Subject: Self-driving power wheelchairs for a rehabilitation clinic

We fit mobile robots into hospitals. One clinic wants to try self-driving trips between wards and therapy rooms with the rider aboard. We need five self-driving power wheelchairs a year, which we then set up for that building.

Riders weigh up to 120 kg, with a sitting height up to 970 mm. They transfer from either side, and staff clear the way without tools. One footplate must carry the rider's whole weight (ISO 7176-8). The routes are indoors and dry: doors 800 mm wide and 2,000 mm high, a lift 1,400 mm deep, long 1 in 12 ramps, one short 1 in 6 ramp and 15 mm thresholds. We want 6 km/h on the level, and four-hour sessions with half the time moving. The empty chair should stay under 120 kg. One technician services it, so nothing removed for service may weigh over 15 kg.

Our software sends speed commands and needs wheel motion back. The chair must see obstacles 200 mm high ahead, people and walls all round, and depth ahead past the rider's head. Our programmers need the computers' plugs within reach without tools.

With the power off it must stand braked, yet staff must be able to push it. It must not drive while it is released for pushing or on charge. The rider needs a stop button.

It must accept the clinic's 24 V, 8 A lead-acid chargers, which have a three-pin XLR plug with drive inhibit on pin 3. It also carries our 14 inch laptop (322 x 222 mm) and, at the rider's right, a tablet holder that clamps 35 mm of a 15 mm round rod and adjusts 30 mm in height.

We understand that you have a general fabrication and machine shop, with outside suppliers for castings, mouldings, heat treatment, coatings, upholstery and electronics.

The designer's answer:

**What the routes and the rider ask**

I allow 108 kg for the chair, summed by groups. With the rider that is 228 kg, or 2,240 N. Rolling drag at 2% is 45 N, and the drive wheels have a radius of 190 mm.

- 1 in 12 ramp: 186 + 45 = 231 N, or 22 N m a wheel.
- 1 in 6 ramp: 368 + 45 = 413 N, or 39 N m a wheel.
- 15 mm threshold: about 1,400 N on the drive axle x 74 mm = 104 N m, or 52 N m a wheel.
- Footplate: 120 kg x 9.81 = 1,180 N, taken 105 mm inboard of the hanger.

**Design decisions**

1. **Four wheels that pass the door.** Two rear wheels drive and steer by their difference in speed; two casters lead. A mid-drive chair turns tighter, but it needs casters at both ends and suspension to keep its drive wheels loaded over thresholds. With rear drive, the batteries sit over the driven axle. The tyres span 650 mm. Anti-tip wheels hang 63 mm over the floor, 354 mm behind the axle, and touch after about 10.5 degrees. The 1 in 6 ramp rises 9.5; at 45 mm they would touch after 7.5 and lift the drive wheels at its foot. Foam-filled tyres can't go flat.

2. **A motor that fits beside the batteries.** Motor, brake and encoder are 220 mm long. Only about 150 mm lies between the battery box and the tyre, so a crosswise motor loses. It lies along the frame, and a worm turns the drive through the corner.
   - The ratio is 40/4 x 54/18 = 30. At 3,000 rpm the wheel turns at 100 rpm, which is 7.2 km/h.
   - The motor's 1.6 N m x 30 x 0.75 gives 36 N m. The driver's 50 A limit gives 70 N m for seconds. Both ramps and the threshold lie within these.
   - The four-start worm has a lead angle of 17 degrees, so it turns backward when staff push. A single start would have 4 degrees and could lock.
   - A 3 N m spring-applied brake on the motor's tail holds at least 90 N m at the wheel. The 1 in 6 ramp asks for 35.
   - With half the laden weight on one wheel, 80 mm outside the 6005 bearing, the axle sees 1,120 N x 80 mm = 90 N m. The 24 mm seal track beside that bearing sees about 60 MPa. If the tyre also slips sideways with 800 N, 190 mm below the axle, that rises to about 170. Axle, layshaft and gear are 42CrMo4.

3. **Casters that survive a rider on one footplate.** That rider can put all the weight on the casters, about 1,400 N on the nearer one. With 50 mm of trail, the stem sees 70 N m. Two 6203 bearings 41 mm apart take 1,700 N each, of about 4,750 that they bear at rest, and the 17 mm stem sees about 145 MPa. The fork is bent from 6 mm S355.

4. **Leg rests and frame.** Each hanger is 22 x 4 mm tube.
   - At the gusset's nose it sees 1,180 N x 170 mm = 200 N m of bending, plus 124 N m of torsion: about 260 MPa against 355.
   - The post under it is solid, 24.7 mm thick, and sees 320 N m at its foot, or 220 MPa. A tube of that diameter would see more.
   - The side rails are 25 x 40 x 2 mm. If one took all of the footplate's moment about the caster, 1,180 N x 300 mm = 350 N m, it would see about 140 MPa.

5. **Clearing the way for a transfer.** Tray, armrests and leg rests each drop onto a stop and are held by hand levers. They lift straight off. Swing-away arms would need room beside the wheels. The tray comes off before an arm, and the leads to laptop and stop button are unplugged first. The tablet's supply plug is parked on the left armrest's tray post. A plain cable tie would keep that arm near, so this one opens by hand, and the lead is laid back on the mudguard.

6. **Three views.**
   - *Low and ahead:* a 270-degree scanner hangs upside down from the crossbar. Its window is 110 to 160 mm over the floor, and the leg rests' tubes end level with its top edge.
   - *Around:* a small scanner stands on a shelf at the left rear, with its beam 519 mm up.
   - *Depth:* a camera on the tray would share its view with laptop and hands, and one at head height would look into the rider. It hangs from a roll bar with its axis at 1,754 mm; a tall rider's head reaches about 1,510. It pitches 29 degrees each way.

7. **Computers within reach, batteries one can lift.** Both computers, their converters and the network switch lie in a drawer under the seat that opens 260 mm forward. A box behind the backrest would lengthen the chair and hide the plugs. Two 12 V, 40 Ah batteries in series weigh 12.5 kg each; one 24 V block would weigh 25.

8. **One chain that stops the drive.** The stop button, the charger's inhibit relay and both hand-release switches break the contactor's coil supply. The button and the charger also close the brakes. The button stands under the right armrest. Pulling the battery plug makes the chair dead.

9. **Leads that follow moving parts.** Ten leads hang in loops from the seat frame to a bridge in the drawer, long enough for its full travel. Battery leads are 10 mm2 and motor leads 6 mm2. Camera leads run down beside the masts.

**Making five a year**

No piece repays tooling at this volume.

- Frame, arms and leg rests: sawn, turned, bent or laser-cut steel, MIG-welded and powder coated. Caster head tubes are bored after welding, because the heat moves their seats. The blocks that carry the footplates are milled, and clamp on.
- Brackets, boxes, tray, drawer and seat pan: laser-cut sheet, bent where needed, with inside radii that suit the thickness.
- Gear housings and covers: milled 6061, located by dowels so that the bearing bores line up.
- Shafts and gear: turned, hobbed where toothed, induction hardened and ground.
- Rims: turned 6061 with a loose flange, since a foam-filled tyre won't stretch over a fixed one.
- Mudguards, shroud, computer cases and camera mount: printed PETG.
- Backrest: plywood and foam, routed and covered in cloth.

**Bought**

Motors, brakes, encoders, matched worm sets, bearings, seals, tyres, batteries, motor driver, contactor, converters, computers, scanners, camera, drawer slides, cushion, arm pads, levers and fasteners.

**Assembly and service**

1. Weld the frame in a jig, bore the head tubes and coat it.
2. Fit caster bearings, forks and wheels.
3. Build each gearbox on the bench: both shafts go in together, in mesh, then the worm is screwed through its wheel. Close it, add motor, brake and encoder, and bolt it under its plate.
4. Fit anti-tip arms, mudguards, drive wheels, battery box, batteries with their leads, and lid.
5. Fit slides and drawer, and fill it. Add crossbar, front scanner and leg rests.
6. Fit seat, back, side scanner, arms, roll bar and tray.
7. Lay the other leads, slide the shroud on, and push the battery plug in last.

For service, the shroud slides off to the rear and the batteries lift out by their straps once seat, backrest and lid are off.

**Check against the brief**

- Rider 120 kg: met on the seat, whose 4 mm pan sees 1,180 N x 400 mm / 8 = 59 N m, or about 48 MPa against at least 160. Footplate 1,180 N: missed until the footplate's pivot is worked out, then to be tested to ISO 7176-8. Hanger and post hold by calculation. The plate's edge bears on its block about 16.5 mm under the pivot, which so takes 124 N m / 16.5 mm = 7,500 N sideways. What that does to it in bending must be worked out before the test, and may call for a thicker pivot.
- Door 800 x 2,000 mm: met straight ahead. The chair is 674 mm over its side scanner, about 700 over loose leads, and 1,812 high.
- Lift 1,400 mm deep: met, at about 1,205 mm.
- 6 km/h: met, 7.2 by calculation.
- Ramps and thresholds: torque met; grip and stability to be tested.
- Foot of the 1 in 6 ramp: met only if the tyres give less than 6 mm. It rises 9.5 degrees and the anti-tip wheels touch after 10.5, which leaves that much under them. The loaded tyres' give must be measured; if it is more, the anti-tip wheels must sit higher.
- Four hours: missed by estimate, to be tested. The electronics use about 67 W x 4 h = 270 Wh, and driving on the level, brakes included, about 150 W x 2 h = 300 Wh. I count on 60% of 960 Wh, or 576, which leaves nothing for ramps. The chair needs lithium iron phosphate batteries whose maker passes the clinic's lead-acid chargers and the two motors' joint peaks of 100 A, with a capacity worked out for the ramps too. They cost more and, being lighter, take load off the drive axle.
- Under 120 kg: met on estimate. The design value is 95 kg and the sum by groups 108; to be weighed.
- 15 kg lifts: met for the batteries, 12.5 kg; drive units are about 10 kg by estimate.
- Transfer: met from either side, as the tie that holds the tablet's supply lead to the left armrest opens by hand. The side scanner, beside the seat's rear left corner, must be kept clear.
- Computer plugs: met with the seat empty; a rider's legs block the drawer.
- Charger, laptop, tablet holder: met. The XLR socket takes 16 A and its fuse 10, for the lead-acid batteries drawn; the tray is 636 x 265 mm; 41 mm of the 15 mm rod stand clear, and it lifts 36.
- Speed commands and wheel motion: met, over RS232 and from two encoders.
- Braking, inhibit, stop button: met in the circuit; to be tested.
- Pushing: not shown. The force must be worked out from the drag of motors, seals and gears, then tested.
- Obstacles 200 mm high ahead: met. The casters stand in the sides of the scanner's field.
- Depth past the rider's head: met with the camera level, as its 58-degree field sinks to head height only 440 mm ahead, beyond the head; pitched fully down, it also sees the head.
- People and walls all round: missed. Seat and posts hide much of the right side from the side scanner. A second one on the right would close the gap. Its place, which must leave room for a transfer, and its lead's loop to the drawer have to be worked out.

Other weak spots:

- A caster can swing out to 403 mm from the middle, so the chair must enter a door with its casters already trailing. Your software has to run it straight first, which you have yet to confirm.
- By estimate, a rider who stands on a footplate while the casters trail tips the chair forward. Rubber feet under the leg rests must catch it, as wheels would let the chair roll once its braked pair lifts; their height has to be worked out to stop the tip early yet clear the foot of a ramp, and they will hide a little from the front scanner.
- Raised footplates stop the drawer at about 190 mm.
- The roll bar is slender: 10 N at the camera moves it about 3 mm. If that spoils the depth picture in a driving test, it needs thicker tube.

**Tipping and a blind right side: no riders yet**

The model that follows has no rubber feet, second side scanner, lithium iron phosphate batteries or thicker pivot. Nobody may ride until the forward tip, the unseen right side and the footplate's pivot are settled, and the footplates, grip and stability on the ramps, brakes, drive inhibit and stop button have passed their tests. The lighter batteries must be in before the forward tip is settled and grip and stability are tested, since they change all three.

design.py (build123d, millimetres) builds the pieces and their assembly, and ends with product, the parts list, where each made piece names the folder of its shop programs. Its other words: bodies: what moves as one, the first standing still; joins: how the copies of a body hold; joints: a tree, each at 0 in the pose drawn; stops: copies that meet at the end of a range; couples: gears, screws, belts and cables; rolls: how it runs on the floor; cables: drawn only; order: each copy with the way it comes from, and how far; show: about six seconds of the product at work; along: threaded on before the wire is fixed; carries: the load of its use; yearly: how many are made in a year; spec: the ratings, loads, sizes and flows of such a product; drives: what moves each axis; tools: tool points with their payload; tolerances: datums, sizes and fits that matter, by piece. Part 1 of 4:

FILE: design.py
"""Self-driving power wheelchair. It faces -y; +x is the rider's left; the drive axle lies over y = 0."""
import math

from build123d import *


SIDES, CORNERS = (1, -1), ((1, 1), (-1, 1), (-1, -1), (1, -1))  # left, right; the four quadrants in turn
X, Y, Z = Vector(1, 0, 0), Vector(0, 1, 0), Vector(0, 0, 1)
CUT = Mode.SUBTRACT
CLEAR = {3: 3.4, 4: 4.5, 5: 5.5, 6: 6.6, 8: 9}  # clearance holes to ISO 273
VENT = 4  # vent in each tube that welding closes
SEAT_FIT = 0.01  # k6 bearing seats stand this much over size
BORE_FIT = 0.01  # M7 bores for bearings and dowels lie this much under size
PUSH_FIT = 0.01  # H7 bores lie this much over size and h6 journals under it, where a bearing's ring goes in by hand
PRESS_FIT = 0.03  # the seat of the output gear stands this much over size
LEAD_IN = 0.5
SLIP = 0.03  # clearance of keyed and sliding seats, taken off the shaft
TUBE_PLAY = 0.5  # bores that take a raw, coated tube are this much over size
CLINCH = {3: (4.2, 6.3, 1.5), 4: (5.4, 7.9, 2)}  # self-clinching nuts: hole, body, height
CAP_CORD, CAP_GROOVE, CAP_RING_Z = 1.6, (1.4, 2), -3.5  # an O-ring, squeezed by an eighth, holds each plastic cap: depth and width of its groove
CAP_PRY = 1.2  # the chamfer under a cap's lip takes a fingernail or a blade
# Plugs: width, height and length of the nose, length and wall of the grip. Network: RJ45, IEC 60603-7; USB: types A and micro-B; supply: 5.5 barrel
PLUGS = {"network": (11.7, 8, 14, 24, 1.5), "usb": (12, 4.5, 9, 28, 1.5), "micro usb": (6.9, 1.8, 5, 22, 2), "supply": (5.5, 5.5, 9.5, 26, 2.5),
         "switch": (14, 10, 10, 22, 2), "motor": (16, 8, 10, 24, 2), "battery": (31, 10, 15, 33, 3)}

# Wheels
WHEEL_R, TYRE_W, TRACK_X = 190, 70, 290
BEAD_R, BEAD_W, FLANGE_R, RING_T = 114.5, 52, 128, 4  # 9 inch split rim
BEAD_GRIP = 1.2  # a tyre's bead is this much tight on its rim
RIM_BORE_R, RIM_SCREW_R, HUB_R, SPOKES = 104, 109.2, 23, 5
CASTER_R, CASTER_W, CASTER_BEAD_R, CASTER_BEAD_W, CASTER_FLANGE_R = 115, 76, 51, 50, 62
STEM_X, STEM_Y, TRAIL = 238, -495, 50
SWIVEL = {1: 5, -1: 24}
FORK_T, FORK_HALF, CROWN_HALF, CROWN_Z, FORK_BEND_R, AXLE_HOLE = 6, 54, 34, 262, 12, 8.5
CASTER_RING_R, CASTER_SCREW_R = 39, 45.5  # the inner flange comes off, to take the foam-filled tyre
CASTER_BEARING_Z = 21  # outer face of each 608 bearing, from the wheel's middle
HEAD_D, HEAD_Z, HEAD_H, HEAD_GAP, HEAD_WAIST = 45, 266, 61, 29, 35
STEM_D, HEAD_BORE, STEM_BEARING_W, STEM_SPIGOT = 17, 40, 12, 20  # two 6203 bearings, 41 apart

# Frame
RAIL_X, RAIL_Z, RAIL_W, RAIL_H, WALL = 200, 300, 25, 40, 2
RAIL_TOP, RAIL_IN, RAIL_OUT = RAIL_Z + RAIL_H / 2, RAIL_X - RAIL_W / 2, RAIL_X + RAIL_W / 2
FRONT_TUBE_W, FRONT_WALL, RAIL_END = 30, 3, 215
RAIL_START = STEM_Y + FRONT_TUBE_W / 2
BEARER_BOLTS, GUARD_BOLTS, TIP_BOLTS = (-410, -260), (-130, 30), (115, 160)  # along the rail
POST = 25
CRUSH_D, CRUSH_WALL = {6: 10, 8: 12}, 1.5  # sleeves that keep a bolt from crushing its tube, welded in and dressed flush
SEAT_Z, FRONT_POST_Y, REAR_POST_Y, REAR_POST_TOP, SEAT_FRONT = 500, -440, 15, 540, -470
SEAT_RAIL_Z = SEAT_Z - POST / 2
PAN_T, PAN_BOLTS, PAN_REAR, PAN_SKIRT = 4, (-400, -50), -8, 46
SOCKET_PIN = POST - 2 * WALL - 0.4
HANGER_POST_D, HANGER_POST_TOP, HANGER_SLOT = POST - 0.3, 437, (6.1, 10)  # the slot takes the leg rest's cross pin
STRIP_Y, STRIP_Z, STRIP_W = -290, 490, 25  # the strip under the seat that the drawer's cables hang from
TIP_Y, TIP_Z, TIP_R, TIP_T, TIP_W = 354, 95, 32, 6, 26.4  # anti-tip wheels; they clear the foot of a 1 in 6 ramp by 6

# Drive unit, in its own frame: x to the rear, y up from the axle, z outward from the chair's middle
MODULE, PINION_TEETH, GEAR_TEETH, BACKLASH = 1.5, 18, 54, 0.12
WORM_STARTS, WHEEL_TEETH, WORM_R, WORM_FLANK, WORM_PLAY = 4, 40, 10, 20, 0.2
WORM_PITCH, WORM_WHEEL_R = math.pi * MODULE, MODULE * WHEEL_TEETH / 2
WORM_LEAD = WORM_STARTS * WORM_PITCH
LAY_X, WORM_Y, WORM_Z = -MODULE * (PINION_TEETH + GEAR_TEETH) / 2, WORM_R + WORM_WHEEL_R, 186
BOX_FRONT, BOX_TOP, BOX_IN, BOX_OUT, COVER_T = -130, 84, 148, 226, 14
GEAR_FLOOR, BOX_FLOOR, GEAR_W, WORM_WHEEL_W, WORM_LENGTH = 169.5, 204, 17, 14, 8 * WORM_PITCH
GEAR_HUB, GASKET_T = 23, 0.5
GEAR_SHOULDER = BOX_IN + 1 + GEAR_HUB
BOX_OUTLINE = [(BOX_FRONT, BOX_TOP), (BOX_FRONT, -6, 3), (-78, -56, 40), (56, -56, 54), (56, 30, 30), (34, BOX_TOP, 8)]
COVER_OUTLINE = [(-108, 74, 12), (-108, -22, 12), (-74, -56, 36), (56, -56, 54), (56, 30, 30), (38, 74, 16)]
COVER_SCREWS = [(-72, 66), (-8, 66), (46, 22), (32, -39), (-44, -47), (-98, -14)]
COVER_DOWELS, COVER_JACKS = [(28, 56), (-100, 40)], [(50.5, 0), (-99.5, 12)]  # two cover screws in the jacking threads lift the cover off its dowels
FILLER, FILLER_SEAL = (LAY_X, 28), (8.4, 16, 1.6)  # an M8 plug over the worm, for grease
BOX_BOLTS = [(x, z) for z in (160, 219) for x in (-100, -40, 20)]
MOTOR_BOLTS = [(a * 28, b * 37) for a in SIDES for b in SIDES]
MOTOR_PLATE_T = 6
HUB_IN, HUB_SEAT, HUB_OUT, HUB_BORE = TRACK_X - BEAD_W / 2, 298, 314, 32
SEAL_TRACK, TAPER, TAPER_Z = 24, 0.1, (HUB_IN - 2, HUB_SEAT - 1)  # the nut draws the wheel onto a 1:10 taper, which holds 190 N m by friction
GEAR_BORE, HUB_KEY_D = 20, 22
SPOKE_IN, RIM_OUT = 303, TRACK_X + BEAD_W / 2 + 5
GEAR_KEY, HUB_KEY, LAY_KEY = (6, 20, 161), (6, 28, 280.5), (5, 22, 187)  # DIN 6885 A: width, length, middle
KEY_DEPTH = {5: (3, 2.3), 6: (3.5, 2.8)}  # in the shaft, in the hub
# Along the motor's axis, from its flange, forward
WORM_AT = BOX_FRONT - LAY_X
NEAR_BEARING, FAR_BEARING, WORM_END, FLAT = WORM_AT + 30, WORM_AT - 38, -17, 4
MOTOR_D, MOTOR_L, BRAKE_L, SPIGOT = 80, 155, 32, 3
BRAKE_SCREWS = [(32 * math.cos(math.radians(a)), 32 * math.sin(math.radians(a))) for a in (60, 180, 300)]
ENCODER_SCREWS = [(0, 31), (0, -31)]
MUD_R, MUD_IN, MUD_W, MUD_T, MUD_ARC = 208, 228, 72, 3, (15, 115)

# Battery box
BATTERY, TERMINAL_X, TERMINAL_Y, TERMINAL_H = (197, 165, 170), 75, 60, 3
LUG_T, LUG_L, FUSED_LUG_L, LUG_Z = 2, 28, 44, 4.5  # ring lugs lie flat: tongue, reach, and height of the lead
BAY_Y, BAY_Z, BAY_HALF_W, BAY_HALF_L, BAY_T = 10, 172, 103, 169.5, 1.5
CROSS_Y, BAY_BOLT_X = BAY_HALF_L + 18, 75
LID_T, LID_Z, LID_SKIRT, LINER_T, LINER_HALF = 2, 368, 60, 1, 36
LID_SIDE = BAY_HALF_W + 1  # inner face of the lid's skirts
DRIVER_AT, CONTACTOR_AT, FUSE_AT, JUNCTION_AT, ISOLATOR_AT, CHARGE_AT = (-27, -78), (-45, 75), (14, 62), (72, -80), (0, 147), (70, 147)
DRIVER_HOLES = [(a * 64, b * 55) for a in SIDES for b in SIDES]
CONTACTOR_HOLES, FUSE_HOLES, ISOLATOR_HOLES, CHARGE_HOLES = [(0, -32), (0, 32)], [(0, -40), (0, 40)], [(-9.5, -8), (9.5, -8)], [(-9, -19), (9, -19)]
ISOLATOR, CHARGE = (37, 48, 16), (28, 48, 28)  # the batteries' two-pole socket, and the charger's three-pin one
JUNCTION, JUNCTION_HOLES = (140, 50), [(a * 65, b * 20) for a in SIDES for b in SIDES]
# Pin 1 of each header on the junction board
HEADERS = {"battery": (40, 16), "charger": (38, -16), "arm": (0, -16), "drawer": (24, 16), "contactor": (11.5, 10), "left brake": (-16.5, 10), "right brake": (-4.5, 10),
           "left encoder": (-44.5, 10), "right encoder": (-30.5, 10), "serial": (-56, 10), "driver": (-50, -16)}
PORT_X, PORT_Z, PORT = 48, -19, (46, 24)  # in the lid's rear wall; the battery plug passes through its grommet
SHROUD_T, SHROUD_PLAY, SHROUD_H, SHROUD_FRONT, SHROUD_SCREWS, SHROUD_SCREW_Z = 2, 0.5, 80, -146, (105, 155), -14

# Drawer
DRAWER_Y, DRAWER_Z, DRAWER_HALF_L, DRAWER_H, DRAWER_T, DRAWER_TRAVEL = -397, 343, 180, 24, 2, 260
DRAWER_LIP, KNOB_Z = 15, 10
BEARER_T, SLIDE_T, SLIDE_H, SLIDE_Z, SLIDE_HALF_L = 3, 12.7, 35, 358, 175
DRAWER_HALF_W = RAIL_IN - BEARER_T - SLIDE_T
SLIDE_SCREWS, DRAWER_SCREWS = (-150, 10, 120), (-150, -50, 100)
# What the drawer carries, from its middle
GPU_AT, SBC_AT, BOARD_AT, IMU_AT, ADAPTER_AT, SWITCH_AT = (-60, 80), (66, -52), (100, 42), (-10, -122), (128, -138), (-112, -138)
CONVERTER_16_AT, CONVERTER_5_AT = (72, 132), (140, 132)
GPU_BOARD, GPU_HOLES, GPU_CASE_H = (170, 170), [(78.7, -74.8), (-78.8, -52), (78.7, 80.1), (-78.8, 80.1)], 52  # mini-ITX
SBC_BOARD, SBC_HOLES, SBC_CASE_H = (85.6, 56.5), [(x, b * 24.5) for x in (-39.3, 18.7) for b in SIDES], 30
BOARD, BOARD_HOLES, PCB_T = (110, 70), [(a * 50, b * 30) for a in SIDES for b in SIDES], 1.6
IMU_BOARD, IMU_HOLES = (90, 61), [(a * 41, b * 26.5) for a in SIDES for b in SIDES]
SWITCH, SWITCH_HOLES, ADAPTER = (100, 50, 22), [(-40, -30), (40, -30)], (56, 32, 18)
CONVERTER_16_HOLES, CONVERTER_5_HOLES = [(0, -33), (0, 33)], [(0, -28), (0, 28)]
CASE_WALL, CASE_BOSS, STANDOFF = 2.4, 6, 8
BRIDGE_Y, BRIDGE_HALF, BRIDGE_H, BRIDGE_FOOT, CLIP_HOLE, CLIP_H = 88, 152, 63, 15, 4.8, 6
# Where the cables cross the bridge; the laptop's two hang from the seat tube, the others from the cable strip
LANES = {"scanner network": -142, "laptop network": -126, "camera": -85, "sync": -60, "laptop usb": -35, "tablet": 50, "scanner supply": 67, "feed": 94, "serial": 128, "lidar": 142}
TUBE_LANES = ("laptop network", "laptop usb")

# Crossbar and front scanner
BAR_Y, BAR_Z, BAR_H, BAR_HALF, BAR_T, BAR_DEPTH, BAR_PITCH = -610, 304, 32, 237, 2.5, 42, 25
BAR_ROW, BAR_BOLTS = 20, (206, 226)
SCANNER_Y, SCANNER_TOP, SCANNER_W, SCANNER_L, SCANNER_BODY_H = -590, 250, 102, 105, 82
ANGLE_T, ANGLE_HALF, ANGLE_H, ANGLE_OUT, ANGLE_BOLTS = 4, 30, 132, 64, (24, 50)
SCANNER_SCREWS = [(-17, -66), (17, -66)]

# Leg rests
HANGER_D, HANGER_WALL, HANGER_Z, HANGER_REACH, HANGER_LEG, HANGER_RAKE, HANGER_R = 22, 4, 453, 117, 300, 17, 50
HANGER_HEAD_D, HANGER_HEAD_FOOT, HANGER_LEVER_Z, HANGER_PIN = 34, 378, 395, (6, 32)  # the head lifts off its post
GUSSET_T, GUSSET_REACH = 6, 80
FOOT_DROP = 260
BLOCK_HALF, BLOCK_FRONT, BLOCK_REAR, BLOCK_Z, BLOCK_CORNER = 15, 60, 27, (-20, 13), 5
BLOCK_BORE, BLOCK_SLIT, PINCH_Y, PINCH_Z = HANGER_D + 0.3, 2, 19, (-12, 5)  # two bolts draw the slit shut on the hanger
KNUCKLE_D, KNUCKLE_L, KNUCKLE_FLAT, PIVOT_L, PIVOT_BORE = 36, 49, 14, 40, 12.2
PIVOT_D, PIVOT_SINK, PIVOT_TAP = 12, 20, 21  # the pivot's shoulder stands in the block, so that its thread is not bent
DISC_SPRING, SPRING_GAP = (12.2, 25, 0.7), 1  # 1.6 high when free; its 570 N keep the footplate up
FOOT_T, FOOT_REACH, FOOT_FRONT = 5, 192, 124

# Seat, back and arms
CUSHION = (430, 430)
CUSHION_ROWS = [(0, 12), (5, 4), (13, 0), (20, 3), (25, 11), (28, 22), (30, 35), (32, 51), (33, 68), (34, 86), (35, 105)]  # height, inset
BOLSTER, BOLSTER_ROUND = (360, 36, 10), 8  # pads the seat's front edge
BACK_D, BACK_COLLAR, BACK_KNEE, BACK_RAKE, BACK_R, HANDLE_Z, HANDLE_END = 20, 3, 575, 5, 40, 868, 121
BACK_BOLTS, BACK_SCREWS, BACK_SCREW_X, TAB_T = (425, 465), (140, 230), 165, 4
BACK_OUTLINE = [(-160, 0, 20), (160, 0, 20), (184, 115, 40), (184, 258, 25), (-184, 258, 25), (-184, 115, 40)]
BACK_BOARD_T, BACK_FOAM_T, CLOTH_T = 15, 15, 1
CARD, CARD_DROP = (284, 346, 2), 64
ARM_X, ARM_Y, ARM, ARM_WALL, ARM_Z, ARM_FOOT = 245, -255, 20, 1.5, 655, 415
ARM_FRONT, ARM_REAR, ARM_SOCKET = -345, -95, (410, 512)
ARM_LEVER_Z, COLLAR_H = 470, 10  # each arm stands on a collar, and lifts out when its lever is slack
PAD_Y, PAD, PAD_SCREWS = -215, (52, 250, 31), (-315, -115)
SLEEVE_Z, CARRIER_T, GUARD_T = ARM_Z - ARM, 2, 4
ARM_PLAY = (POST - 2 * WALL - ARM) / 2  # the lever presses the upright against its socket's front wall
ACCESS = 9.5  # holes that let a screw's head through to a tube's far wall
LEVER_Y, WELD_NUT, RIVET_NUT = -333, (11, 5, 8), (6, 9, 0.8)  # weld nut: flats, height, pilot; rivet nut: hole, flange, its height
GUARD_SCREWS = [(y, z) for y in (-32, 68) for z in (-62, -103)]  # from the arm's corner
STOP_Z, POWER_Z, BUTTON_SCREWS = -32, -82, (-12, 12)
STOP_DEPTH, POWER_DEPTH, BUTTON_SINK, BUTTON_X = 40, 25, 3, ARM / 2 + RIVET_NUT[2]
SHELF_T, SHELF_TOP, SHELF_OUT, SHELF_SPAN, LIDAR_AT = 5, 491, 135, (-120, 26), (98, -20)
LIDAR_SCREWS, LIDAR_BASE_H = [(a * 20, b * 20) for a in SIDES for b in SIDES], 17

# Tray and roll bar
TRAY_Z, TRAY_T, TRAY_Y, TRAY_POST_D, TRAY_POST_R, TRAY_POST_END = 795, 4, -480, 16, 32, -275
TRAY_POST_Z = SLEEVE_Z + (ARM - TRAY_POST_D) / 2 - ARM_WALL  # the lever presses the post against its sleeve's top
TRAY_OUTLINE = [(-318, -80, 8), (318, -80, 8), (318, 40, 20), (270, 185, 20), (-270, 185, 20), (-318, 40, 20)]
SHOE_HALF, SHOE_H, SHOE_SCREWS, TRAY_BAR, TRAY_BAR_SCREWS = 28, 18, (-19, 19), 15, (-190, 190)
ROD_D, MAIN_ROD, SIDE_ROD, LINK_Z = 15, (-255, 48), (-282, 0), 840
PARK_X, PARK_Y, PARK_Z, TIE_W, TIE_T = 28, 12, 720, 4.8, 1  # the tablet's supply plug is tied to the left post; the tie opens by hand
LINK_SPAN, LINK_END, LINK_H = math.dist(MAIN_ROD, SIDE_ROD), 15.5, 20
LAPTOP, LAPTOP_AT, LAPTOP_LID, LAPTOP_LEAN, LAPTOP_OPEN = (322, 222, 13), (-6, -535), (212, 6), 25, 45
MAST_Y, MAST_D, MAST_FOOT, MAST_TOP, MAST_R = 135, 16, 812, 1800, 50  # the camera looks over a tall rider's head (1510)
CLAMP_HALF, CLAMP_H, CLAMP_FRONT = 16, 40, 40
CAMERA_DROP, CAMERA_EAR, CRADLE_BACK, CRADLE_T, CAMERA = 46, 8, 16, 5, (90, 25, 25)
CAMERA_SCREWS, BRACKET_SCREWS, SADDLE_Z = (-22.5, 22.5), (-15, 15), 24


def sin(a):
    return math.sin(math.radians(a))


def cos(a):
    return math.cos(math.radians(a))


def polar(r, a):
    return r * cos(a), r * sin(a)


def facing(at, way):
    """A place whose z points along way."""
    return Location(Plane(at, z_dir=way))


def level(at, way):
    """A place whose z points along a level way, and whose y points up."""
    return Location(Plane(at, x_dir=Z.cross(way), z_dir=way))


def outline(points):
    """A polygon; a third number rounds that corner."""
    with BuildSketch() as sketch:
        with BuildLine():
            Polyline(*[p[:2] for p in points], close=True)
        make_face()
        for p in points:
            if len(p) > 2 and p[2]:
                fillet(sketch.vertices().sort_by_distance((*p[:2], 0))[0], p[2])
    return sketch.sketch


def slab(plane, points, start, end, mode=Mode.ADD):
    extrude(plane.offset(start) * outline(points), end - start, dir=plane.z_dir, mode=mode)


def block(x0, x1, y0, y1, z0, z1, r=0, mode=Mode.ADD):
    slab(Plane.XY, [(x0, y0, r), (x1, y0, r), (x1, y1, r), (x0, y1, r)], z0, z1, mode)


def rod(d, at, way, length, mode=Mode.ADD):
    add(Solid.make_cylinder(d / 2, length, Plane(at, z_dir=way)), mode=mode)


def holes(d, spots, way, length, point=False):
    """Holes from each spot along way; a blind one ends in the drill's 140 degree point."""
    tools = [Solid.make_cylinder(d / 2, length, Plane(p, z_dir=way)) for p in spots]
    if point:
        tools += [Solid.make_cone(d / 2, 0, d / 2 * math.tan(math.radians(20)), Plane(Vector(p) + way * length, z_dir=way)) for p in spots]
    add(tools, mode=CUT)


def across(d, spots, way, width):
    """Holes through a width that lies about each spot."""
    holes(d, [Vector(p) - way * (width / 2) for p in spots], way, width)


def seat(d, at, way, depth):
    """A bore with its lead-in."""
    holes(d, [at], way, depth)
    add(Solid.make_cone(d / 2 + LEAD_IN, d / 2 - LEAD_IN, 2 * LEAD_IN, Plane(at, z_dir=way)), mode=CUT)


def chamfered(profile):
    """The (radius, z) corners of a turned section; a third number chamfers that corner."""
    out = []
    for k, p in enumerate(profile):
        if len(p) == 2:
            out.append(p)
            continue
        for q in (profile[k - 1], profile[(k + 1) % len(profile)]):
            f = p[2] / math.dist(p[:2], q[:2])
            out.append((p[0] + (q[0] - p[0]) * f, p[1] + (q[1] - p[1]) * f))
    return out


def turned(profile, mode=Mode.ADD):
    revolve(Plane.XZ * outline(chamfered(profile)), Axis.Z, mode=mode)


def bush(bore, d, length, edge=0.3):
    return [(bore / 2, 0, edge), (d / 2, 0, edge), (d / 2, length, edge), (bore / 2, length, edge)]


def cap(bore, d, skirt, hollow, roof, top, edge):
    """The section of a cap with an O-ring's groove; z = 0 is the rim that it sits on."""
    r, floor, w = bore / 2 - 0.1, bore / 2 - CAP_GROOVE[0], CAP_GROOVE[1] / 2
    return [(0, roof), (hollow / 2, roof), (hollow / 2, -skirt), (r, -skirt, 0.5), (r, CAP_RING_Z - w), (floor, CAP_RING_Z - w), (floor, CAP_RING_Z + w), (r, CAP_RING_Z + w), (r, 0), (d / 2, 0, CAP_PRY), (d / 2, top, edge), (0, top)]


def folded(line, t, r):
    """The section of a bent sheet: line is one face, the sheet lies to its left, r is the inside radius."""
    ways = [(Vector(b) - Vector(a)).normalized() for a, b in zip(line, line[1:])]
    near, far = [], []
    for k, p in enumerate(line):
        a, b = ways[max(k - 1, 0)], ways[min(k, len(ways) - 1)]
        q = Vector(p) + (Z.cross(a) + Z.cross(b)) * (t / (1 + a.dot(b)))
        turn = a.cross(b).Z
        radii = (0, 0) if abs(turn) < 1e-6 else (r + t, r) if turn > 0 else (r, r + t)
        near.append((*p, radii[0]))
        far.append((q.X, q.Y, radii[1]))
    return near + far[::-1]


def tube_corner(wall):
    return 1.5 * wall


def box_tube(plane, w, h, wall, start, end):
    with BuildSketch() as section:
        RectangleRounded(w, h, tube_corner(wall))
        RectangleRounded(w - 2 * wall, h - 2 * wall, tube_corner(wall) - wall, mode=CUT)
    extrude(plane.offset(start) * section.sketch, end - start, dir=plane.z_dir)


def bent_tube(corners, d, wall, radius):
    with BuildLine() as path:
        FilletPolyline(*corners, radius=radius)
    with BuildSketch() as section:
        Circle(d / 2)
        Circle(d / 2 - wall, mode=CUT)
    sweep(Plane(corners[0], z_dir=Vector(corners[1]) - Vector(corners[0])) * section.sketch, path.wire())


def teeth(count):
    """The section of an involute gear of 20 degrees, with a tooth on +x."""
    pitch, pressure = MODULE * count / 2, math.radians(20)
    base, tip, root = pitch * math.cos(pressure), pitch + MODULE, pitch - 1.25 * MODULE
    involute = lambda a: math.tan(a) - a
    half = lambda r: math.degrees((math.pi * MODULE / 2 - BACKLASH) / (2 * pitch) + involute(pressure) - involute(math.acos(min(base / r, 1))))
    low = max(base, root)
    radii = [low + (tip - low) * (k / 5) ** 1.5 for k in range(6)]
    with BuildSketch() as sketch:
        with BuildLine():
            for a in (360 * k / count for k in range(count)):
                for way in SIDES:
                    Spline(*[polar(r, a + way * half(r)) for r in radii])
                    if low > root:
                        Line(polar(root, a + way * half(low)), polar(low, a + way * half(low)))
                ThreePointArc(polar(tip, a - half(tip)), polar(tip, a), polar(tip, a + half(tip)))
                ThreePointArc(polar(root, a + half(low)), polar(root, a + 180 / count), polar(root, a + 360 / count - half(low)))
        make_face()
    return sketch.sketch


def key_shape(width, length):
    with BuildSketch() as sketch:
        SlotOverall(length, width, rotation=90)
    return sketch.sketch


def shaft_keyway(key, d):
    width, length, z = key
    extrude(Plane((d / 2 - KEY_DEPTH[width][0], 0, z), x_dir=Y, z_dir=X) * key_shape(width, length), width, mode=CUT)


def hub_keyway(key, d, z0, z1):
    block(0, d / 2 + KEY_DEPTH[key[0]][1], -key[0] / 2, key[0] / 2, z0, z1, mode=CUT)


def pillow(width, length, corner, rows):
    """An upholstered pad, lofted through its rows of (height, inset)."""
    sections = []
    for z, inset in rows:
        with BuildSketch() as sketch:
            RectangleRounded(width - 2 * inset, length - 2 * inset, min(corner, 0.45 * (width - 2 * inset)))
        sections.append(Pos(0, 0, z) * sketch.sketch)
    loft(sections)


def plug_nose(kind, grip=0):
    """z = 0 is the socket's face; a round nose is coaxial, and any other is keyed by two cut corners."""
    w, h, depth = PLUGS[kind][0] + grip, PLUGS[kind][1] + grip, PLUGS[kind][2]
    with BuildPart() as part:
        if w == h:
            rod(w, (0, 0, 0), -Z, depth)
        else:
            slab(Plane.XY, [(-w / 2, -h / 2), (w / 2, -h / 2), (w / 2, h / 4), (w / 2 - h / 4, h / 2), (h / 4 - w / 2, h / 2), (-w / 2, h / 4)], -depth, 0)
    return part.part


def sockets(kind, *places):
    add([place * plug_nose(kind) for place in places], mode=CUT)


# ---------------------------------------------------------------- Frame: MIG-welded steel tube

def make_side_rail():
    with BuildPart() as part:
        box_tube(Plane.XZ, RAIL_W, RAIL_H, WALL, -RAIL_END, -RAIL_START)
        across(CRUSH_D[6], [(0, y, 0) for y in BEARER_BOLTS + GUARD_BOLTS], X, RAIL_W)
        across(CRUSH_D[8], [(0, y, 0) for y in TIP_BOLTS], X, RAIL_W)
    return part.part


def crush_sleeve(bolt):
    with BuildPart() as part:
        rod(CRUSH_D[bolt], (0, 0, -RAIL_W / 2), Z, RAIL_W)
        across(CRUSH_D[bolt] - 2 * CRUSH_WALL, [(0, 0, 0)], Z, RAIL_W)
    return part.part


def make_small_crush_sleeve():
    return crush_sleeve(6)


def make_large_crush_sleeve():
    return crush_sleeve(8)


FRONT_TUBE_HALF = STEM_X - 17.5


def make_front_tube():
    with BuildPart() as part:
        box_tube(Plane.YZ, FRONT_TUBE_W, RAIL_H, FRONT_WALL, -FRONT_TUBE_HALF, FRONT_TUBE_HALF)
        across(HEAD_D, [(s * STEM_X, 0, 0) for s in SIDES], Z, RAIL_H)  # coped to the head tubes
        holes(VENT, [(0, 0, -RAIL_H / 2)], Z, FRONT_WALL)
    return part.part


_r, _w = (HEAD_BORE - BORE_FIT) / 2, STEM_BEARING_W
HEAD_TUBE = [(_r, 0, 0.5), (HEAD_D / 2, 0, 0.5), (HEAD_D / 2, HEAD_H, 0.5), (_r, HEAD_H, 0.5), (_r, _w + HEAD_GAP), (HEAD_WAIST / 2, _w + HEAD_GAP), (HEAD_WAIST / 2, _w), (_r, _w)]


def make_head_tube():
    with BuildPart() as part:
        turned(HEAD_TUBE)
    return part.part


def make_cross_tube():
    with BuildPart() as part:
        box_tube(Plane.YZ, POST, POST, WALL, -RAIL_IN, RAIL_IN)
        across(CRUSH_D[6], [(s * BAY_BOLT_X, 0, 0) for s in SIDES], Z, POST)
    return part.part


def make_seat_tube():
    with BuildPart() as part:
        box_tube(Plane.YZ, POST, POST, WALL, -RAIL_IN, RAIL_IN)
        holes(CLIP_HOLE, [(LANES[lane], 0, -POST / 2) for lane in TUBE_LANES], Z, WALL)
    return part.part


def make_cable_strip():
    with BuildPart() as part:
        block(-RAIL_IN, RAIL_IN, -STRIP_W / 2, STRIP_W / 2, 0, WALL)
        holes(CLIP_HOLE, [(x, 0, 0) for lane, x in LANES.items() if lane not in TUBE_LANES], Z, WALL)
    return part.part


def make_front_post():
    with BuildPart() as part:
        box_tube(Plane.XY, POST, POST, WALL, 0, SEAT_Z - POST - RAIL_TOP)
        holes(VENT, [(0, POST / 2, 30)], -Y, WALL)
    return part.part


def make_rear_post():
    with BuildPart() as part:
        box_tube(Plane.XY, POST, POST, WALL, 0, REAR_POST_TOP - RAIL_TOP)
        across(CLEAR[6], [(0, 0, z - RAIL_TOP) for z in BACK_BOLTS], X, POST)
    return part.part


def make_seat_rail():
    with BuildPart() as part:
        box_tube(Plane.XZ, POST, POST, WALL, POST / 2 - REAR_POST_Y, -SEAT_FRONT)
        across(CRUSH_D[6], [(0, y, 0) for y in PAN_BOLTS], Z, POST)
    return part.part


HANGER_POST = [(0, 0), (HANGER_POST_D / 2, 0, 1), (HANGER_POST_D / 2, HANGER_POST_TOP - RAIL_TOP, 1), (0, HANGER_POST_TOP - RAIL_TOP)]


def make_hanger_post():
    # Solid: 1180 N on the footplate stress its foot to 220 MPa
    with BuildPart() as part:
        top, (width, depth) = HANGER_POST_TOP - RAIL_TOP, HANGER_SLOT
        turned(HANGER_POST)
        block(-POST, POST, -width / 2, width / 2, top - depth, top, mode=CUT)
    return part.part


def make_arm_stub():
    with BuildPart() as part:
        length = ARM_X - POST / 2 - RAIL_OUT
        box_tube(Plane.YZ, ARM, ARM, WALL, -length / 2, length / 2)
        holes(VENT, [(0, 0, -ARM / 2)], Z, WALL)
    return part.part


def make_arm_socket():
    with BuildPart() as part:
        box_tube(Plane.XY, POST, POST, WALL, 0, ARM_SOCKET[1] - ARM_SOCKET[0])
        holes(WELD_NUT[2], [(0, POST / 2, ARM_LEVER_Z - ARM_SOCKET[0])], -Y, WALL)
    return part.part


def make_motor_plate():
    """Lies under the rail, about the worm's plane; turned over for the other side."""
    with BuildPart() as part:
        block(BOX_IN + 2 - WORM_Z, BOX_OUT + 1.5 - WORM_Z, -114, 34, -MOTOR_PLATE_T / 2, MOTOR_PLATE_T / 2, 5)
        across(CLEAR[6], [(z - WORM_Z, x, 0) for x, z in BOX_BOLTS], Z, MOTOR_PLATE_T)
    return part.part


def make_tip_arm():
    with BuildPart() as part:
        first, last, drop = TIP_BOLTS[0], TIP_BOLTS[1], TIP_Z - RAIL_Z
        slab(Plane.YZ, [(first - 18, 18, 10), (first - 18, -18, 10), (last - 4, -26, 30), (TIP_Y - 4, drop - 22, 14), (TIP_Y + 24, drop + 2, 14), (last + 28, 18, 20)], -TIP_T / 2, TIP_T / 2)
        across(CLEAR[8], [(0, first, 0), (0, last, 0)], X, TIP_T)
        across(AXLE_HOLE, [(0, TIP_Y, drop)], X, TIP_T)
    return part.part


TIP_WHEEL = [(6.1, 0, 0.5), (TIP_R, 0, 4), (TIP_R, TIP_W, 4), (6.1, TIP_W, 0.5)]  # runs on an axle spacer


def make_tip_wheel():
    with BuildPart() as part:
        turned(TIP_WHEEL)
    return part.part


# ---------------------------------------------------------------- Casters

FORK_DROP = CROWN_Z - CASTER_R


def make_fork():
    """Its origin is where the stem leaves the crown; the wheel trails toward +y."""
    with BuildPart() as part:
        shoulder, foot = FORK_HALF - CROWN_HALF, -FORK_DROP - 16
        line = [(-FORK_HALF, foot), (-FORK_HALF, -shoulder), (-CROWN_HALF, 0), (CROWN_HALF, 0), (FORK_HALF, -shoulder), (FORK_HALF, foot)]
        slab(Plane.XZ, folded(line[::-1], FORK_T, FORK_BEND_R), -70, 30)
        slab(Plane.YZ, [(-30, 1), (-30, -48, 20), (TRAIL - 11, foot, 12), (TRAIL + 19, foot, 15), (TRAIL + 15, -100, 80), (40, -48, 20), (40, 1)], -60, 60, Mode.INTERSECT)
        slab(Plane.YZ, folded([(-20, 0), (-49, 0), (-49, -32)], FORK_T, FORK_BEND_R), -27, 27)  # skirt
        holes(STEM_SPIGOT + 0.3, [(0, 0, 0)], -Z, FORK_T)
        across(AXLE_HOLE, [(0, TRAIL, -FORK_DROP)], X, 2 * FORK_HALF)
    return part.part


STEM_SEAT = HEAD_Z - CROWN_Z
STEM_TOP = STEM_SEAT + 2 * STEM_BEARING_W + HEAD_GAP  # of the upper bearing
STEM_END, STEM_TAP, STEM_SCREW = STEM_TOP - 0.5, 25, (10, 20, 21.9, 1.9)  # a flanged screw clamps both inner rings: thread, length, flange, its height
_r, _k = (STEM_D - PUSH_FIT) / 2, (STEM_D + SEAT_FIT) / 2  # the stem slides through both bearings, and its screw draws it onto the lower one's k6 seat
STEM = [(0, -FORK_T - 4), (STEM_SPIGOT / 2, -FORK_T - 4, 0.5), (STEM_SPIGOT / 2, 0), (17, 0), (17, STEM_SEAT - 1, 0.5), (11.5, STEM_SEAT - 1), (11.5, STEM_SEAT), (_k, STEM_SEAT),
        (_k, STEM_SEAT + STEM_BEARING_W), (_r, STEM_SEAT + STEM_BEARING_W + 2), (_r, STEM_END, 0.5), (STEM_SCREW[0] / 2, STEM_END), (STEM_SCREW[0] / 2, STEM_END - STEM_TAP), (0, STEM_END - STEM_TAP - 1.7)]
STEM_SPACER = bush(STEM_D + 0.5, 23, HEAD_GAP)
HEAD_CAP = cap(HEAD_BORE, HEAD_D + 3, 7, 30, 1.5, 4, 1)
SPACER_L = FORK_HALF - FORK_T - CASTER_BEARING_Z
AXLE_SPACER = bush(8.2, 12, SPACER_L)
HUB_SPACER = bush(8.2, 12, 2 * (CASTER_BEARING_Z - 7))
_b, _w, _z, _r = CASTER_BEAD_R, CASTER_BEAD_W / 2, CASTER_BEARING_Z, (22 - BORE_FIT) / 2
CASTER_RIM = [(_b, _w), (CASTER_FLANGE_R, _w), (CASTER_FLANGE_R, _w + RING_T, 1), (_b + 3, _w + RING_T), (_b - 5, _z), (_r, _z, 0.5), (_r, _z - 7), (9.5, _z - 7),
              (9.5, 7 - _z), (_r, 7 - _z), (_r, -_z, 0.5), (CASTER_RING_R - 4, -_z), (CASTER_RING_R, -_w), (_b, -_w, 1)]
CASTER_SCREWS = [polar(CASTER_SCREW_R, 360 * (k + 0.5) / SPOKES) for k in range(SPOKES)]


def make_stem():
    with BuildPart() as part:
        turned(STEM)
    return part.part


def make_stem_spacer():
    with BuildPart() as part:
        turned(STEM_SPACER)
    return part.part


def make_head_cap():
    with BuildPart() as part:
        turned(HEAD_CAP)
    return part.part


def make_axle_spacer():
    with BuildPart() as part:
        turned(AXLE_SPACER)
    return part.part


def make_hub_spacer():
    with BuildPart() as part:
        turned(HUB_SPACER)
    return part.part


def make_caster_rim():
    with BuildPart() as part:
        turned(CASTER_RIM)
        across(24, [(*polar(30, 360 * k / SPOKES), 0) for k in range(SPOKES)], Z, CASTER_BEAD_W)
        holes(4, [(*p, -CASTER_BEAD_W / 2) for p in CASTER_SCREWS], Z, 13, True)
    return part.part


def flange_ring(outside, inside, screws):
    """The loose flange of a split rim."""
    with BuildPart() as part:
        rod(2 * outside, (0, 0, 0), Z, RING_T)
        holes(2 * inside, [(0, 0, 0)], Z, RING_T)
        holes(CLEAR[4], [(*p, 0) for p in screws], Z, RING_T)
    return part.part


def make_caster_ring():
    return flange_ring(CASTER_FLANGE_R, CASTER_RING_R, CASTER_SCREWS)


def tyre_section(bead_r, bead_w, flange_r, radius, width, inset=0):
    b, w, shoulder = bead_w / 2, width / 2 - inset, radius - 14 - inset / 2
    with BuildSketch(Plane.XZ) as sketch:
        with BuildLine():
            Polyline((flange_r + 0.5, b), (bead_r - BEAD_GRIP, b), (bead_r - BEAD_GRIP, -b), (flange_r + 0.5, -b))
            for s in SIDES:
                ThreePointArc((flange_r + 0.5, s * b), ((flange_r + shoulder) / 2 + 2, s * w), (shoulder, s * (w - 5)))
            ThreePointArc((shoulder, w - 5), (radius - inset, 0), (shoulder, 5 - w))
        make_face()
    return sketch.sketch


def tyre(sizes, pitches, slant, ribs):
    """A foam-filled tyre: ribs are the grooves all round, and slanted grooves run out over each shoulder."""
    radius, width = sizes[3:]
    with BuildPart() as part:
        revolve(tyre_section(*sizes), Axis.Z)
        for z in ribs:
            floor = radius - 3 - z * z / width
            turned([(floor, z - 1.2), (radius + 1, z - 1.2), (radius + 1, z + 1.2), (floor, z + 1.2)], CUT)
        cuts = [(Rot(0, 0, 360 * (k + (s < 0) / 2) / pitches) * Pos(radius - 3, 0, s * (width / 4 + 2)) * Rot(0, -s * 28, 0) * Rot(s * slant, 0, 0)
                 * Solid.make_box(12, 3, width * 0.5, Plane((-3.5, -1.5, -width * 0.25)))) for k in range(pitches) for s in SIDES]
        add(cuts, mode=CUT)
    return part.part


def make_caster_tyre():
    return tyre((CASTER_BEAD_R, CASTER_BEAD_W, CASTER_FLANGE_R, CASTER_R, CASTER_W), 26, 35, (-5, 5))


def make_drive_tyre():
    return tyre((BEAD_R, BEAD_W, FLANGE_R, WHEEL_R, TYRE_W), 48, 10, (-8, 8))


# ---------------------------------------------------------------- Drive units: 4-start worm 10:1, then spur pair 3:1

GEAR_POCKET = [(-91, 57, 11), (-91, -37, 36), (-30, -37, 20), (-12, -45, 30), (45, -45, 44.5), (45, 45, 44.5), (-14, 45, 12), (-28, 57, 11)]
WORM_POCKET = [(-83, 57, 11), (-83, 26, 11), (-91, 14, 20), (-91, -37, 36), (-30, -37, 20), (-12, -26, 20), (26, -26, 25), (26, 25, 25), (-8, 25, 20), (-28, 21, 3), (-28, 57, 11)]
# Beyond the spur gears the housing is cut back to a wall round the worm wheel and the main bearing
BOX_BACK = [(BOX_FRONT, BOX_TOP), (BOX_FRONT, -6, 3), (-110, -6, 11), (-84, -43, 36), (-28, -43, 20), (-10, -32, 20), (32, -32, 31), (32, BOX_TOP, 8)]
LIGHTENING, BOX_STEP = [(-8, 32, 9), (26, 32, 9), (26, 62, 9), (-8, 62, 9)], GEAR_FLOOR - BOX_IN + 6
# The bearings are pressed onto their shafts, and slide into housing and cover
MAIN_SEAT, SEAL_SEAT, LAY_SEAT = (47 + PUSH_FIT, 12), 40, (28 + PUSH_FIT, 8)  # 6005 bearing, 24 x 40 seal, 6001 bearing: bore, depth
COVER_SEATS = [(0, 35 + PUSH_FIT, 10 - GASKET_T), (LAY_X, LAY_SEAT[0], LAY_SEAT[1] - GASKET_T)]  # 6003 and 6001 bearings
WORM_BORE, RELIEF, DOWEL = 28, 6, 4  # a relief under each seat clears the inner ring
DOWEL_ZONE = 0.02  # position of the dowels' holes in housing and cover


def gear_housing(hand):
    """z = 0 is the gasket's face. It runs in grease."""
    with BuildPart() as part:
        top, worm, floor = BOX_OUT - BOX_IN, WORM_Z - BOX_IN, BOX_FLOOR - BOX_IN
        slab(Plane.XY, BOX_OUTLINE, 0, BOX_STEP)
        slab(Plane.XY, BOX_BACK, BOX_STEP, top)
        slab(Plane.XY, GEAR_POCKET, 0, GEAR_FLOOR - BOX_IN, CUT)
        slab(Plane.XY, WORM_POCKET, 0, floor, CUT)
        seat(MAIN_SEAT[0], (0, 0, floor), Z, MAIN_SEAT[1])
        seat(SEAL_SEAT, (0, 0, top), -Z, top - floor)
        seat(LAY_SEAT[0], (LAY_X, 0, floor), Z, LAY_SEAT[1])
        holes(LAY_SEAT[0] - PUSH_FIT - RELIEF, [(LAY_X, 0, floor)], Z, LAY_SEAT[1] + 2)
        seat(WORM_BORE, (BOX_FRONT, WORM_Y, worm), X, -FAR_BEARING)  # the worm's two 6001 bearings, and the motor's spigot
        holes(WORM_BORE - RELIEF, [(BOX_FRONT, WORM_Y, worm)], X, 2 - FAR_BEARING)
        slab(Plane.XY, LIGHTENING, BOX_STEP, top, CUT)
        holes(8, [(*FILLER, top)], -Z, top - floor)
        holes(5, [(*p, 0) for p in COVER_SCREWS], Z, 16, True)
        holes(DOWEL - BORE_FIT, [(*p, 0) for p in COVER_DOWELS], Z, 10, True)
        holes(6, [(x, BOX_TOP, z - BOX_IN) for x, z in BOX_BOLTS], -Y, 17, True)
        holes(5, [(BOX_FRONT, WORM_Y + b, worm + a) for a, b in MOTOR_BOLTS], X, 17, True)
        if hand < 0:
            mirror(about=Plane.YZ, mode=Mode.REPLACE)
    return part.part


def make_left_gear_housing():
    return gear_housing(1)


def make_right_gear_housing():
    return gear_housing(-1)


def gear_cover(hand):
    with BuildPart() as part:
        slab(Plane.XY, COVER_OUTLINE, -COVER_T, 0)
        for x, d, width in COVER_SEATS:
            seat(d, (x, 0, 0), -Z, width)
            holes(d - PUSH_FIT - RELIEF, [(x, 0, 0)], -Z, width + 1.5)
        holes(CLEAR[5], [(*p, 0) for p in COVER_SCREWS], -Z, COVER_T)
        holes(DOWEL + BORE_FIT, [(*p, 0) for p in COVER_DOWELS], -Z, COVER_T)
        holes(5, [(*p, 0) for p in COVER_JACKS], -Z, COVER_T)
        if hand < 0:
            mirror(about=Plane.YZ, mode=Mode.REPLACE)
    return part.part


def make_left_gear_cover():
    return gear_cover(1)


def make_right_gear_cover():
    return gear_cover(-1)


def make_cover_gasket():
    """Turned over for the other side."""
    with BuildPart() as part:
        slab(Plane.XY, COVER_OUTLINE, -GASKET_T / 2, GASKET_T / 2)
        slab(Plane.XY, GEAR_POCKET, -GASKET_T, GASKET_T, CUT)
        across(CLEAR[5], [(*p, 0) for p in COVER_SCREWS + COVER_JACKS], Z, GASKET_T)
        across(CLEAR[DOWEL], [(*p, 0) for p in COVER_DOWELS], Z, GASKET_T)
    return part.part


def from_cover(profile):
    return [(p[0], p[1] - BOX_IN, *p[2:]) for p in profile]


def taper_r(z):
    return (SEAL_TRACK - TAPER * (z - TAPER_Z[0])) / 2


_k, _g = SEAT_FIT / 2, (GEAR_BORE + PRESS_FIT) / 2
AXLE_THREAD, MAIN_END = (HUB_SEAT + 2.5, HUB_SEAT + 23), BOX_FLOOR + MAIN_SEAT[1]  # beyond the main bearing the axle steps down to the seal's track
AXLE = from_cover([(0, BOX_IN - 10), (8.5 + _k, BOX_IN - 10, 0.5), (8.5 + _k, BOX_IN + 1.2), (_g, BOX_IN + 1.2, 0.4), (_g, GEAR_SHOULDER), (15, GEAR_SHOULDER, 0.5), (15, BOX_FLOOR, 0.5),
                   (12.5 + _k, BOX_FLOOR), (12.5 + _k, MAIN_END), (SEAL_TRACK / 2, MAIN_END + 1.5), *[(taper_r(z), z) for z in TAPER_Z],
                   (4.8, TAPER_Z[1]), (4.8, AXLE_THREAD[0]), (6, AXLE_THREAD[0] + 1.2), (6, AXLE_THREAD[1], 1.2), (0, AXLE_THREAD[1])])
PINION_Z = (BOX_IN + 2, GEAR_FLOOR - 1)
WHEEL_HUB_Z = (PINION_Z[1] + 3.5, BOX_FLOOR - 1)
PINION_R, GEAR_R = MODULE * (PINION_TEETH / 2 + 1), MODULE * (GEAR_TEETH / 2 + 1)
LAYSHAFT = from_cover([(0, BOX_IN - 8), (6 + _k, BOX_IN - 8, 0.5), (6 + _k, BOX_IN), (8, BOX_IN), (8, PINION_Z[0]), (PINION_R, PINION_Z[0], 0.5), (PINION_R, PINION_Z[1], 0.5), (10.5, PINION_Z[1]), (10.5, WHEEL_HUB_Z[0]),
                       (8 - SLIP / 2, WHEEL_HUB_Z[0]), (8 - SLIP / 2, WHEEL_HUB_Z[1] - 0.2, 0.4), (6 + _k, WHEEL_HUB_Z[1] - 0.2), (6 + _k, BOX_FLOOR + 8, 0.5), (0, BOX_FLOOR + 8)])
OUTPUT_GEAR = [(GEAR_BORE / 2, 0, 0.5), (16, 0), (16, 1.5), (GEAR_R, 1.5, 0.5), (GEAR_R, GEAR_W + 1.5, 0.5), (16, GEAR_W + 1.5), (16, GEAR_HUB, 0.5), (GEAR_BORE / 2, GEAR_HUB, 0.5)]
_r, _w = WORM_WHEEL_R + 1.5 * MODULE, WORM_WHEEL_W / 2
WORM_WHEEL = [(8, WHEEL_HUB_Z[0] - WORM_Z, 0.5), (14, WHEEL_HUB_Z[0] - WORM_Z, 0.5), (14, -_w), (_r, -_w), (_r, _w), (14, _w), (14, WHEEL_HUB_Z[1] - WORM_Z, 0.5), (8, WHEEL_HUB_Z[1] - WORM_Z, 0.5)]
WORM_TIP, WORM_ROOT, WORM_NECK = WORM_R + MODULE, WORM_R - 1.25 * MODULE, 7
WORM_GROOVE = WORM_PITCH / 2 + WORM_PLAY - 2.5 * MODULE * math.tan(math.radians(WORM_FLANK))  # width of the groove's floor
_f = (12 - PUSH_FIT) / 2  # the far journal slides into its bearing
WORM_SHAFT = [(0, FAR_BEARING - WORM_AT), (_f, FAR_BEARING - WORM_AT, 0.5), (_f, FAR_BEARING + 8 - WORM_AT), (WORM_NECK, FAR_BEARING + 8 - WORM_AT),
              (WORM_NECK, NEAR_BEARING - WORM_AT), (6 + _k, NEAR_BEARING - WORM_AT), (6 + _k, WORM_END - 12 - WORM_AT, 0.5), (5 - SLIP / 2, WORM_END - 12 - WORM_AT), (5 - SLIP / 2, WORM_END - WORM_AT, 0.5), (0, WORM_END - WORM_AT)]
SLEEVE_RING_Z, SLEEVE_GROOVE = 28, (26.4, 1.3)  # an O-ring of 1 mm cord, squeezed by a fifth: the groove's diameter and width
_r, _g, _w, _l = (WORM_BORE - SLIP) / 2, SLEEVE_GROOVE[0] / 2, SLEEVE_GROOVE[1] / 2, -SPIGOT - NEAR_BEARING - 8 - 0.2  # the worm floats 0.2, so that the motor's flange seats
SEAL_SLEEVE = [(12, 0, 0.3), (_r, 0, 0.3), (_r, SLEEVE_RING_Z - _w), (_g, SLEEVE_RING_Z - _w), (_g, SLEEVE_RING_Z + _w), (_r, SLEEVE_RING_Z + _w), (_r, _l, 0.3), (12, _l, 0.3)]


def make_axle():
    with BuildPart() as part:
        turned(AXLE)
        for (width, length, z), d in ((GEAR_KEY, GEAR_BORE), (HUB_KEY, HUB_KEY_D)):
            shaft_keyway((width, length, z - BOX_IN), d)
    return part.part


def make_layshaft():
    with BuildPart() as part:
        turned(LAYSHAFT)
        with BuildSketch(Plane.XY.offset(PINION_Z[0] - BOX_IN)):
            Circle(PINION_R + 1)
            add(teeth(PINION_TEETH), mode=CUT)
        extrude(amount=PINION_Z[1] - PINION_Z[0], mode=CUT)
        shaft_keyway((*LAY_KEY[:2], LAY_KEY[2] - BOX_IN), 16)
    return part.part


def make_output_gear():
    with BuildPart() as part:
        turned(OUTPUT_GEAR)
        with BuildSketch(Plane.XY.offset(1.5)):
            Circle(GEAR_R + 1)
            add(teeth(GEAR_TEETH), mode=CUT)
        extrude(amount=GEAR_W, mode=CUT)
        hub_keyway(GEAR_KEY, GEAR_BORE, 0, GEAR_HUB)
    return part.part

def wheel_gap(z):
    """The section at height z of the gap that the worm, lying along x on the +y side, rolls out of its wheel."""
    floor = WORM_Y - math.sqrt((WORM_TIP + 0.25 * MODULE) ** 2 - z * z)

    def thread(y, side):
        half = WORM_PITCH / 4 - (math.hypot(WORM_Y - y, z) - WORM_R) * math.tan(math.radians(WORM_FLANK))
        return half - side * WORM_LEAD * math.atan2(z, WORM_Y - y) / math.tau

    def flank(r, side):
        heights = [floor + (r - floor) * k / 40 for k in range(40)] + [r]
        reach = max(thread(y, side) / WORM_WHEEL_R + abs(math.acos(y / r) - math.sqrt(r * r - y * y) / WORM_WHEEL_R) for y in heights)
        return polar(r, 90 - side * math.degrees(reach))

    left, right = ([flank(floor + (WORM_WHEEL_R + 2 * MODULE - floor) * k / 6, side) for k in range(7)] for side in SIDES)
    with BuildSketch(Plane.XY.offset(z)) as sketch:
        with BuildLine():
            for points in (left, right):
                Spline(*points)
            for end in (0, -1):
                Line(left[end], right[end])
        make_face()
    return sketch.sketch


def make_worm_wheel():
    """Its throat wraps the worm, so that the teeth touch along lines: 200 MPa at the rated torque and 280 at the peak, where the bronze bears 425."""
    with BuildPart() as part:
        turned(WORM_WHEEL)
        Torus(WORM_Y, WORM_R - MODULE, mode=CUT)
        gap = loft([wheel_gap(k * (WORM_WHEEL_W + 1) / 6) for k in range(-3, 4)], mode=Mode.PRIVATE)
        with PolarLocations(0, WHEEL_TEETH):
            add(gap, mode=CUT)
        hub_keyway(LAY_KEY, 16, -20, 20)
    return part.part


def make_worm():
    """Its origin is the middle of the thread, where a tooth points to -y."""
    with BuildPart() as part:
        turned(WORM_SHAFT)
        floor = 180 * WORM_GROOVE / WORM_LEAD
        crest = floor + 360 * (WORM_TIP - WORM_ROOT) * math.tan(math.radians(WORM_FLANK)) / WORM_LEAD
        with BuildSketch(mode=Mode.PRIVATE) as section:
            with BuildLine():
                for a in (45 + 360 * k / WORM_STARTS for k in range(WORM_STARTS)):
                    ThreePointArc(polar(WORM_ROOT, a - floor), polar(WORM_ROOT, a), polar(WORM_ROOT, a + floor))
                    for s in SIDES:
                        Spline(*[polar(WORM_ROOT + (WORM_TIP - WORM_ROOT) * k / 5, a + s * (floor + (crest - floor) * k / 5)) for k in range(6)])
                    ThreePointArc(polar(WORM_TIP, a + crest), polar(WORM_TIP, a + 45), polar(WORM_TIP, a + 90 - crest))
            make_face()
        quarter = Solid.extrude_linear_with_rotation(section.sketch.face(), (0, 0, 0), (0, 0, WORM_PITCH), 360 / WORM_STARTS)
        cone = Solid.make_cone(WORM_NECK, WORM_NECK + WORM_PITCH + 1, WORM_PITCH + 1)
        ends = [quarter & cone, quarter & (Pos(0, 0, WORM_PITCH) * Rot(180, 0, 0) * cone)]
        lengths = [ends[0], *[quarter] * (round(WORM_LENGTH / WORM_PITCH) - 2), ends[1]]
        add([Pos(0, 0, k * WORM_PITCH - WORM_LENGTH / 2) * length for k, length in enumerate(lengths)], clean=False)
        add(Solid.make_box(12, 3, 12, Plane((-6, FLAT, WORM_END - 11 - WORM_AT))), mode=CUT, clean=False)  # flat for the coupling
    return part.part


def make_seal_sleeve():
    with BuildPart() as part:
        turned(SEAL_SLEEVE)
    return part.part


RIM = [(p[0], p[1] - HUB_IN, *p[2:]) for p in
       [(taper_r(HUB_IN), HUB_IN, 0.5), (BEAD_R, HUB_IN, 1), (BEAD_R, HUB_IN + BEAD_W), (FLANGE_R, HUB_IN + BEAD_W), (FLANGE_R, RIM_OUT, 1.5), (BEAD_R + 3, RIM_OUT), (RIM_BORE_R, HUB_OUT), (HUB_BORE / 2, HUB_OUT, 0.5), (HUB_BORE / 2, HUB_SEAT), (taper_r(HUB_SEAT), HUB_SEAT, 0.5)]]
RIM_WINDOW = [(30, 0, 9), (*polar(97, -25), 11), (104, 0, 70), (*polar(97, 25), 11)]
RIM_SCREWS = [polar(RIM_SCREW_R, 360 * k / SPOKES) for k in range(SPOKES)]
HUB_CAP = cap(HUB_BORE, 38, 7, 26, 8, 11, 2.5)


def make_drive_rim():
    with BuildPart() as part:
        turned(RIM)
        with BuildSketch():
            Circle(RIM_BORE_R)
            Circle(HUB_R, mode=CUT)
        extrude(amount=SPOKE_IN - HUB_IN, mode=CUT)
        with BuildSketch():
            with PolarLocations(0, SPOKES, 180 / SPOKES):
                add(outline(RIM_WINDOW))
        extrude(amount=HUB_OUT - HUB_IN, mode=CUT)
        holes(4, [(*p, 0) for p in RIM_SCREWS], Z, 13, True)
        hub_keyway(HUB_KEY, HUB_KEY_D, 0, HUB_SEAT - HUB_IN)
    return part.part


def make_rim_ring():
    return flange_ring(FLANGE_R, RIM_BORE_R - 2, RIM_SCREWS)


def make_hub_cap():
    with BuildPart() as part:
        turned(HUB_CAP)
    return part.part


def mudguard(hand):
    with BuildPart() as part:
        r, t = MUD_R, MUD_T
        section = outline([(100, 0), (r, 0, 3), (r, MUD_W - 9, 10), (r - 6, MUD_W), (r - 6 - t, MUD_W - 1), (r - t, MUD_W - 10, 8), (r - t, t, 2), (100, t)])
        revolve(Rot(0, 0, 180 - MUD_ARC[1]) * (Plane.XZ * section), Axis.Z, MUD_ARC[1] - MUD_ARC[0])
        holes(CLEAR[6], [(y, RAIL_Z - WHEEL_R, 0) for y in GUARD_BOLTS], Z, t)
        if hand < 0:
            mirror(about=Plane.YZ, mode=Mode.REPLACE)
    return part.part


def make_left_mudguard():
    return mudguard(1)


def make_right_mudguard():
    return mudguard(-1)


GUARD_SPACER = bush(CLEAR[6], 14, MUD_IN - RAIL_OUT)


def make_mudguard_spacer():
    with BuildPart() as part:
        turned(GUARD_SPACER)
    return part.part


def flat_shaft(d, flat, z0, z1, mode=Mode.ADD):
    """A round with one flat toward +y."""
    with BuildSketch() as sketch:
        Circle(d / 2)
        with Locations((0, flat + d / 2)):
            Rectangle(d, d, mode=CUT)
    extrude(Pos(0, 0, z0) * sketch.sketch, z1 - z0, mode=mode)


MOTOR_PORT = Location(Plane((-50, 0, 136), x_dir=Z, z_dir=-X))


def make_motor_stator():
    with BuildPart() as part:
        r = MOTOR_D / 2
        block(-35, 35, -43, 43, 0, 8, 5)
        turned([(6.2, -SPIGOT), (14 - SLIP / 2, -SPIGOT, 0.5), (14 - SLIP / 2, 0), (34, 0), (34, 8), (r - 1, 8), (r - 1, 18), (r, 18), (r, 122), (r - 1, 122), (r - 1, MOTOR_L, 2), (6.2, MOTOR_L)])
        for s in SIDES:  # brush caps
            rod(18, (0, s * 30, 136), Y * s, 15)
        block(-50, -30, -7, 7, 125, 147, 2)
        sockets("motor", MOTOR_PORT)
        turned([(0, 14), (35, 14), (35, 26), (28.5, 26), (28.5, 114), (35, 114), (35, 126), (16, 126), (16, 144), (0, 144)], CUT)  # between the magnets
        holes(12.4, [(0, 0, 0)], Z, 14)
        holes(CLEAR[5], [(*p, 0) for p in MOTOR_BOLTS], Z, 8)
        holes(4, [(*p, MOTOR_L) for p in BRAKE_SCREWS], -Z, 11)
    return part.part


def make_motor_rotor():
    with BuildPart() as part:
        turned([(0, -SPIGOT), (6, -SPIGOT), (6, 16), (24, 16, 5), (24, 30), (28, 30), (28, 110), (24, 110), (24, 124, 5), (14, 124), (14, 143), (6, 143), (6, MOTOR_L), (0, MOTOR_L)])
        flat_shaft(10 - SLIP, FLAT, WORM_END + 2, -SPIGOT)
        flat_shaft(8 - SLIP, 3.3, MOTOR_L, MOTOR_L + BRAKE_L + 24)
    return part.part
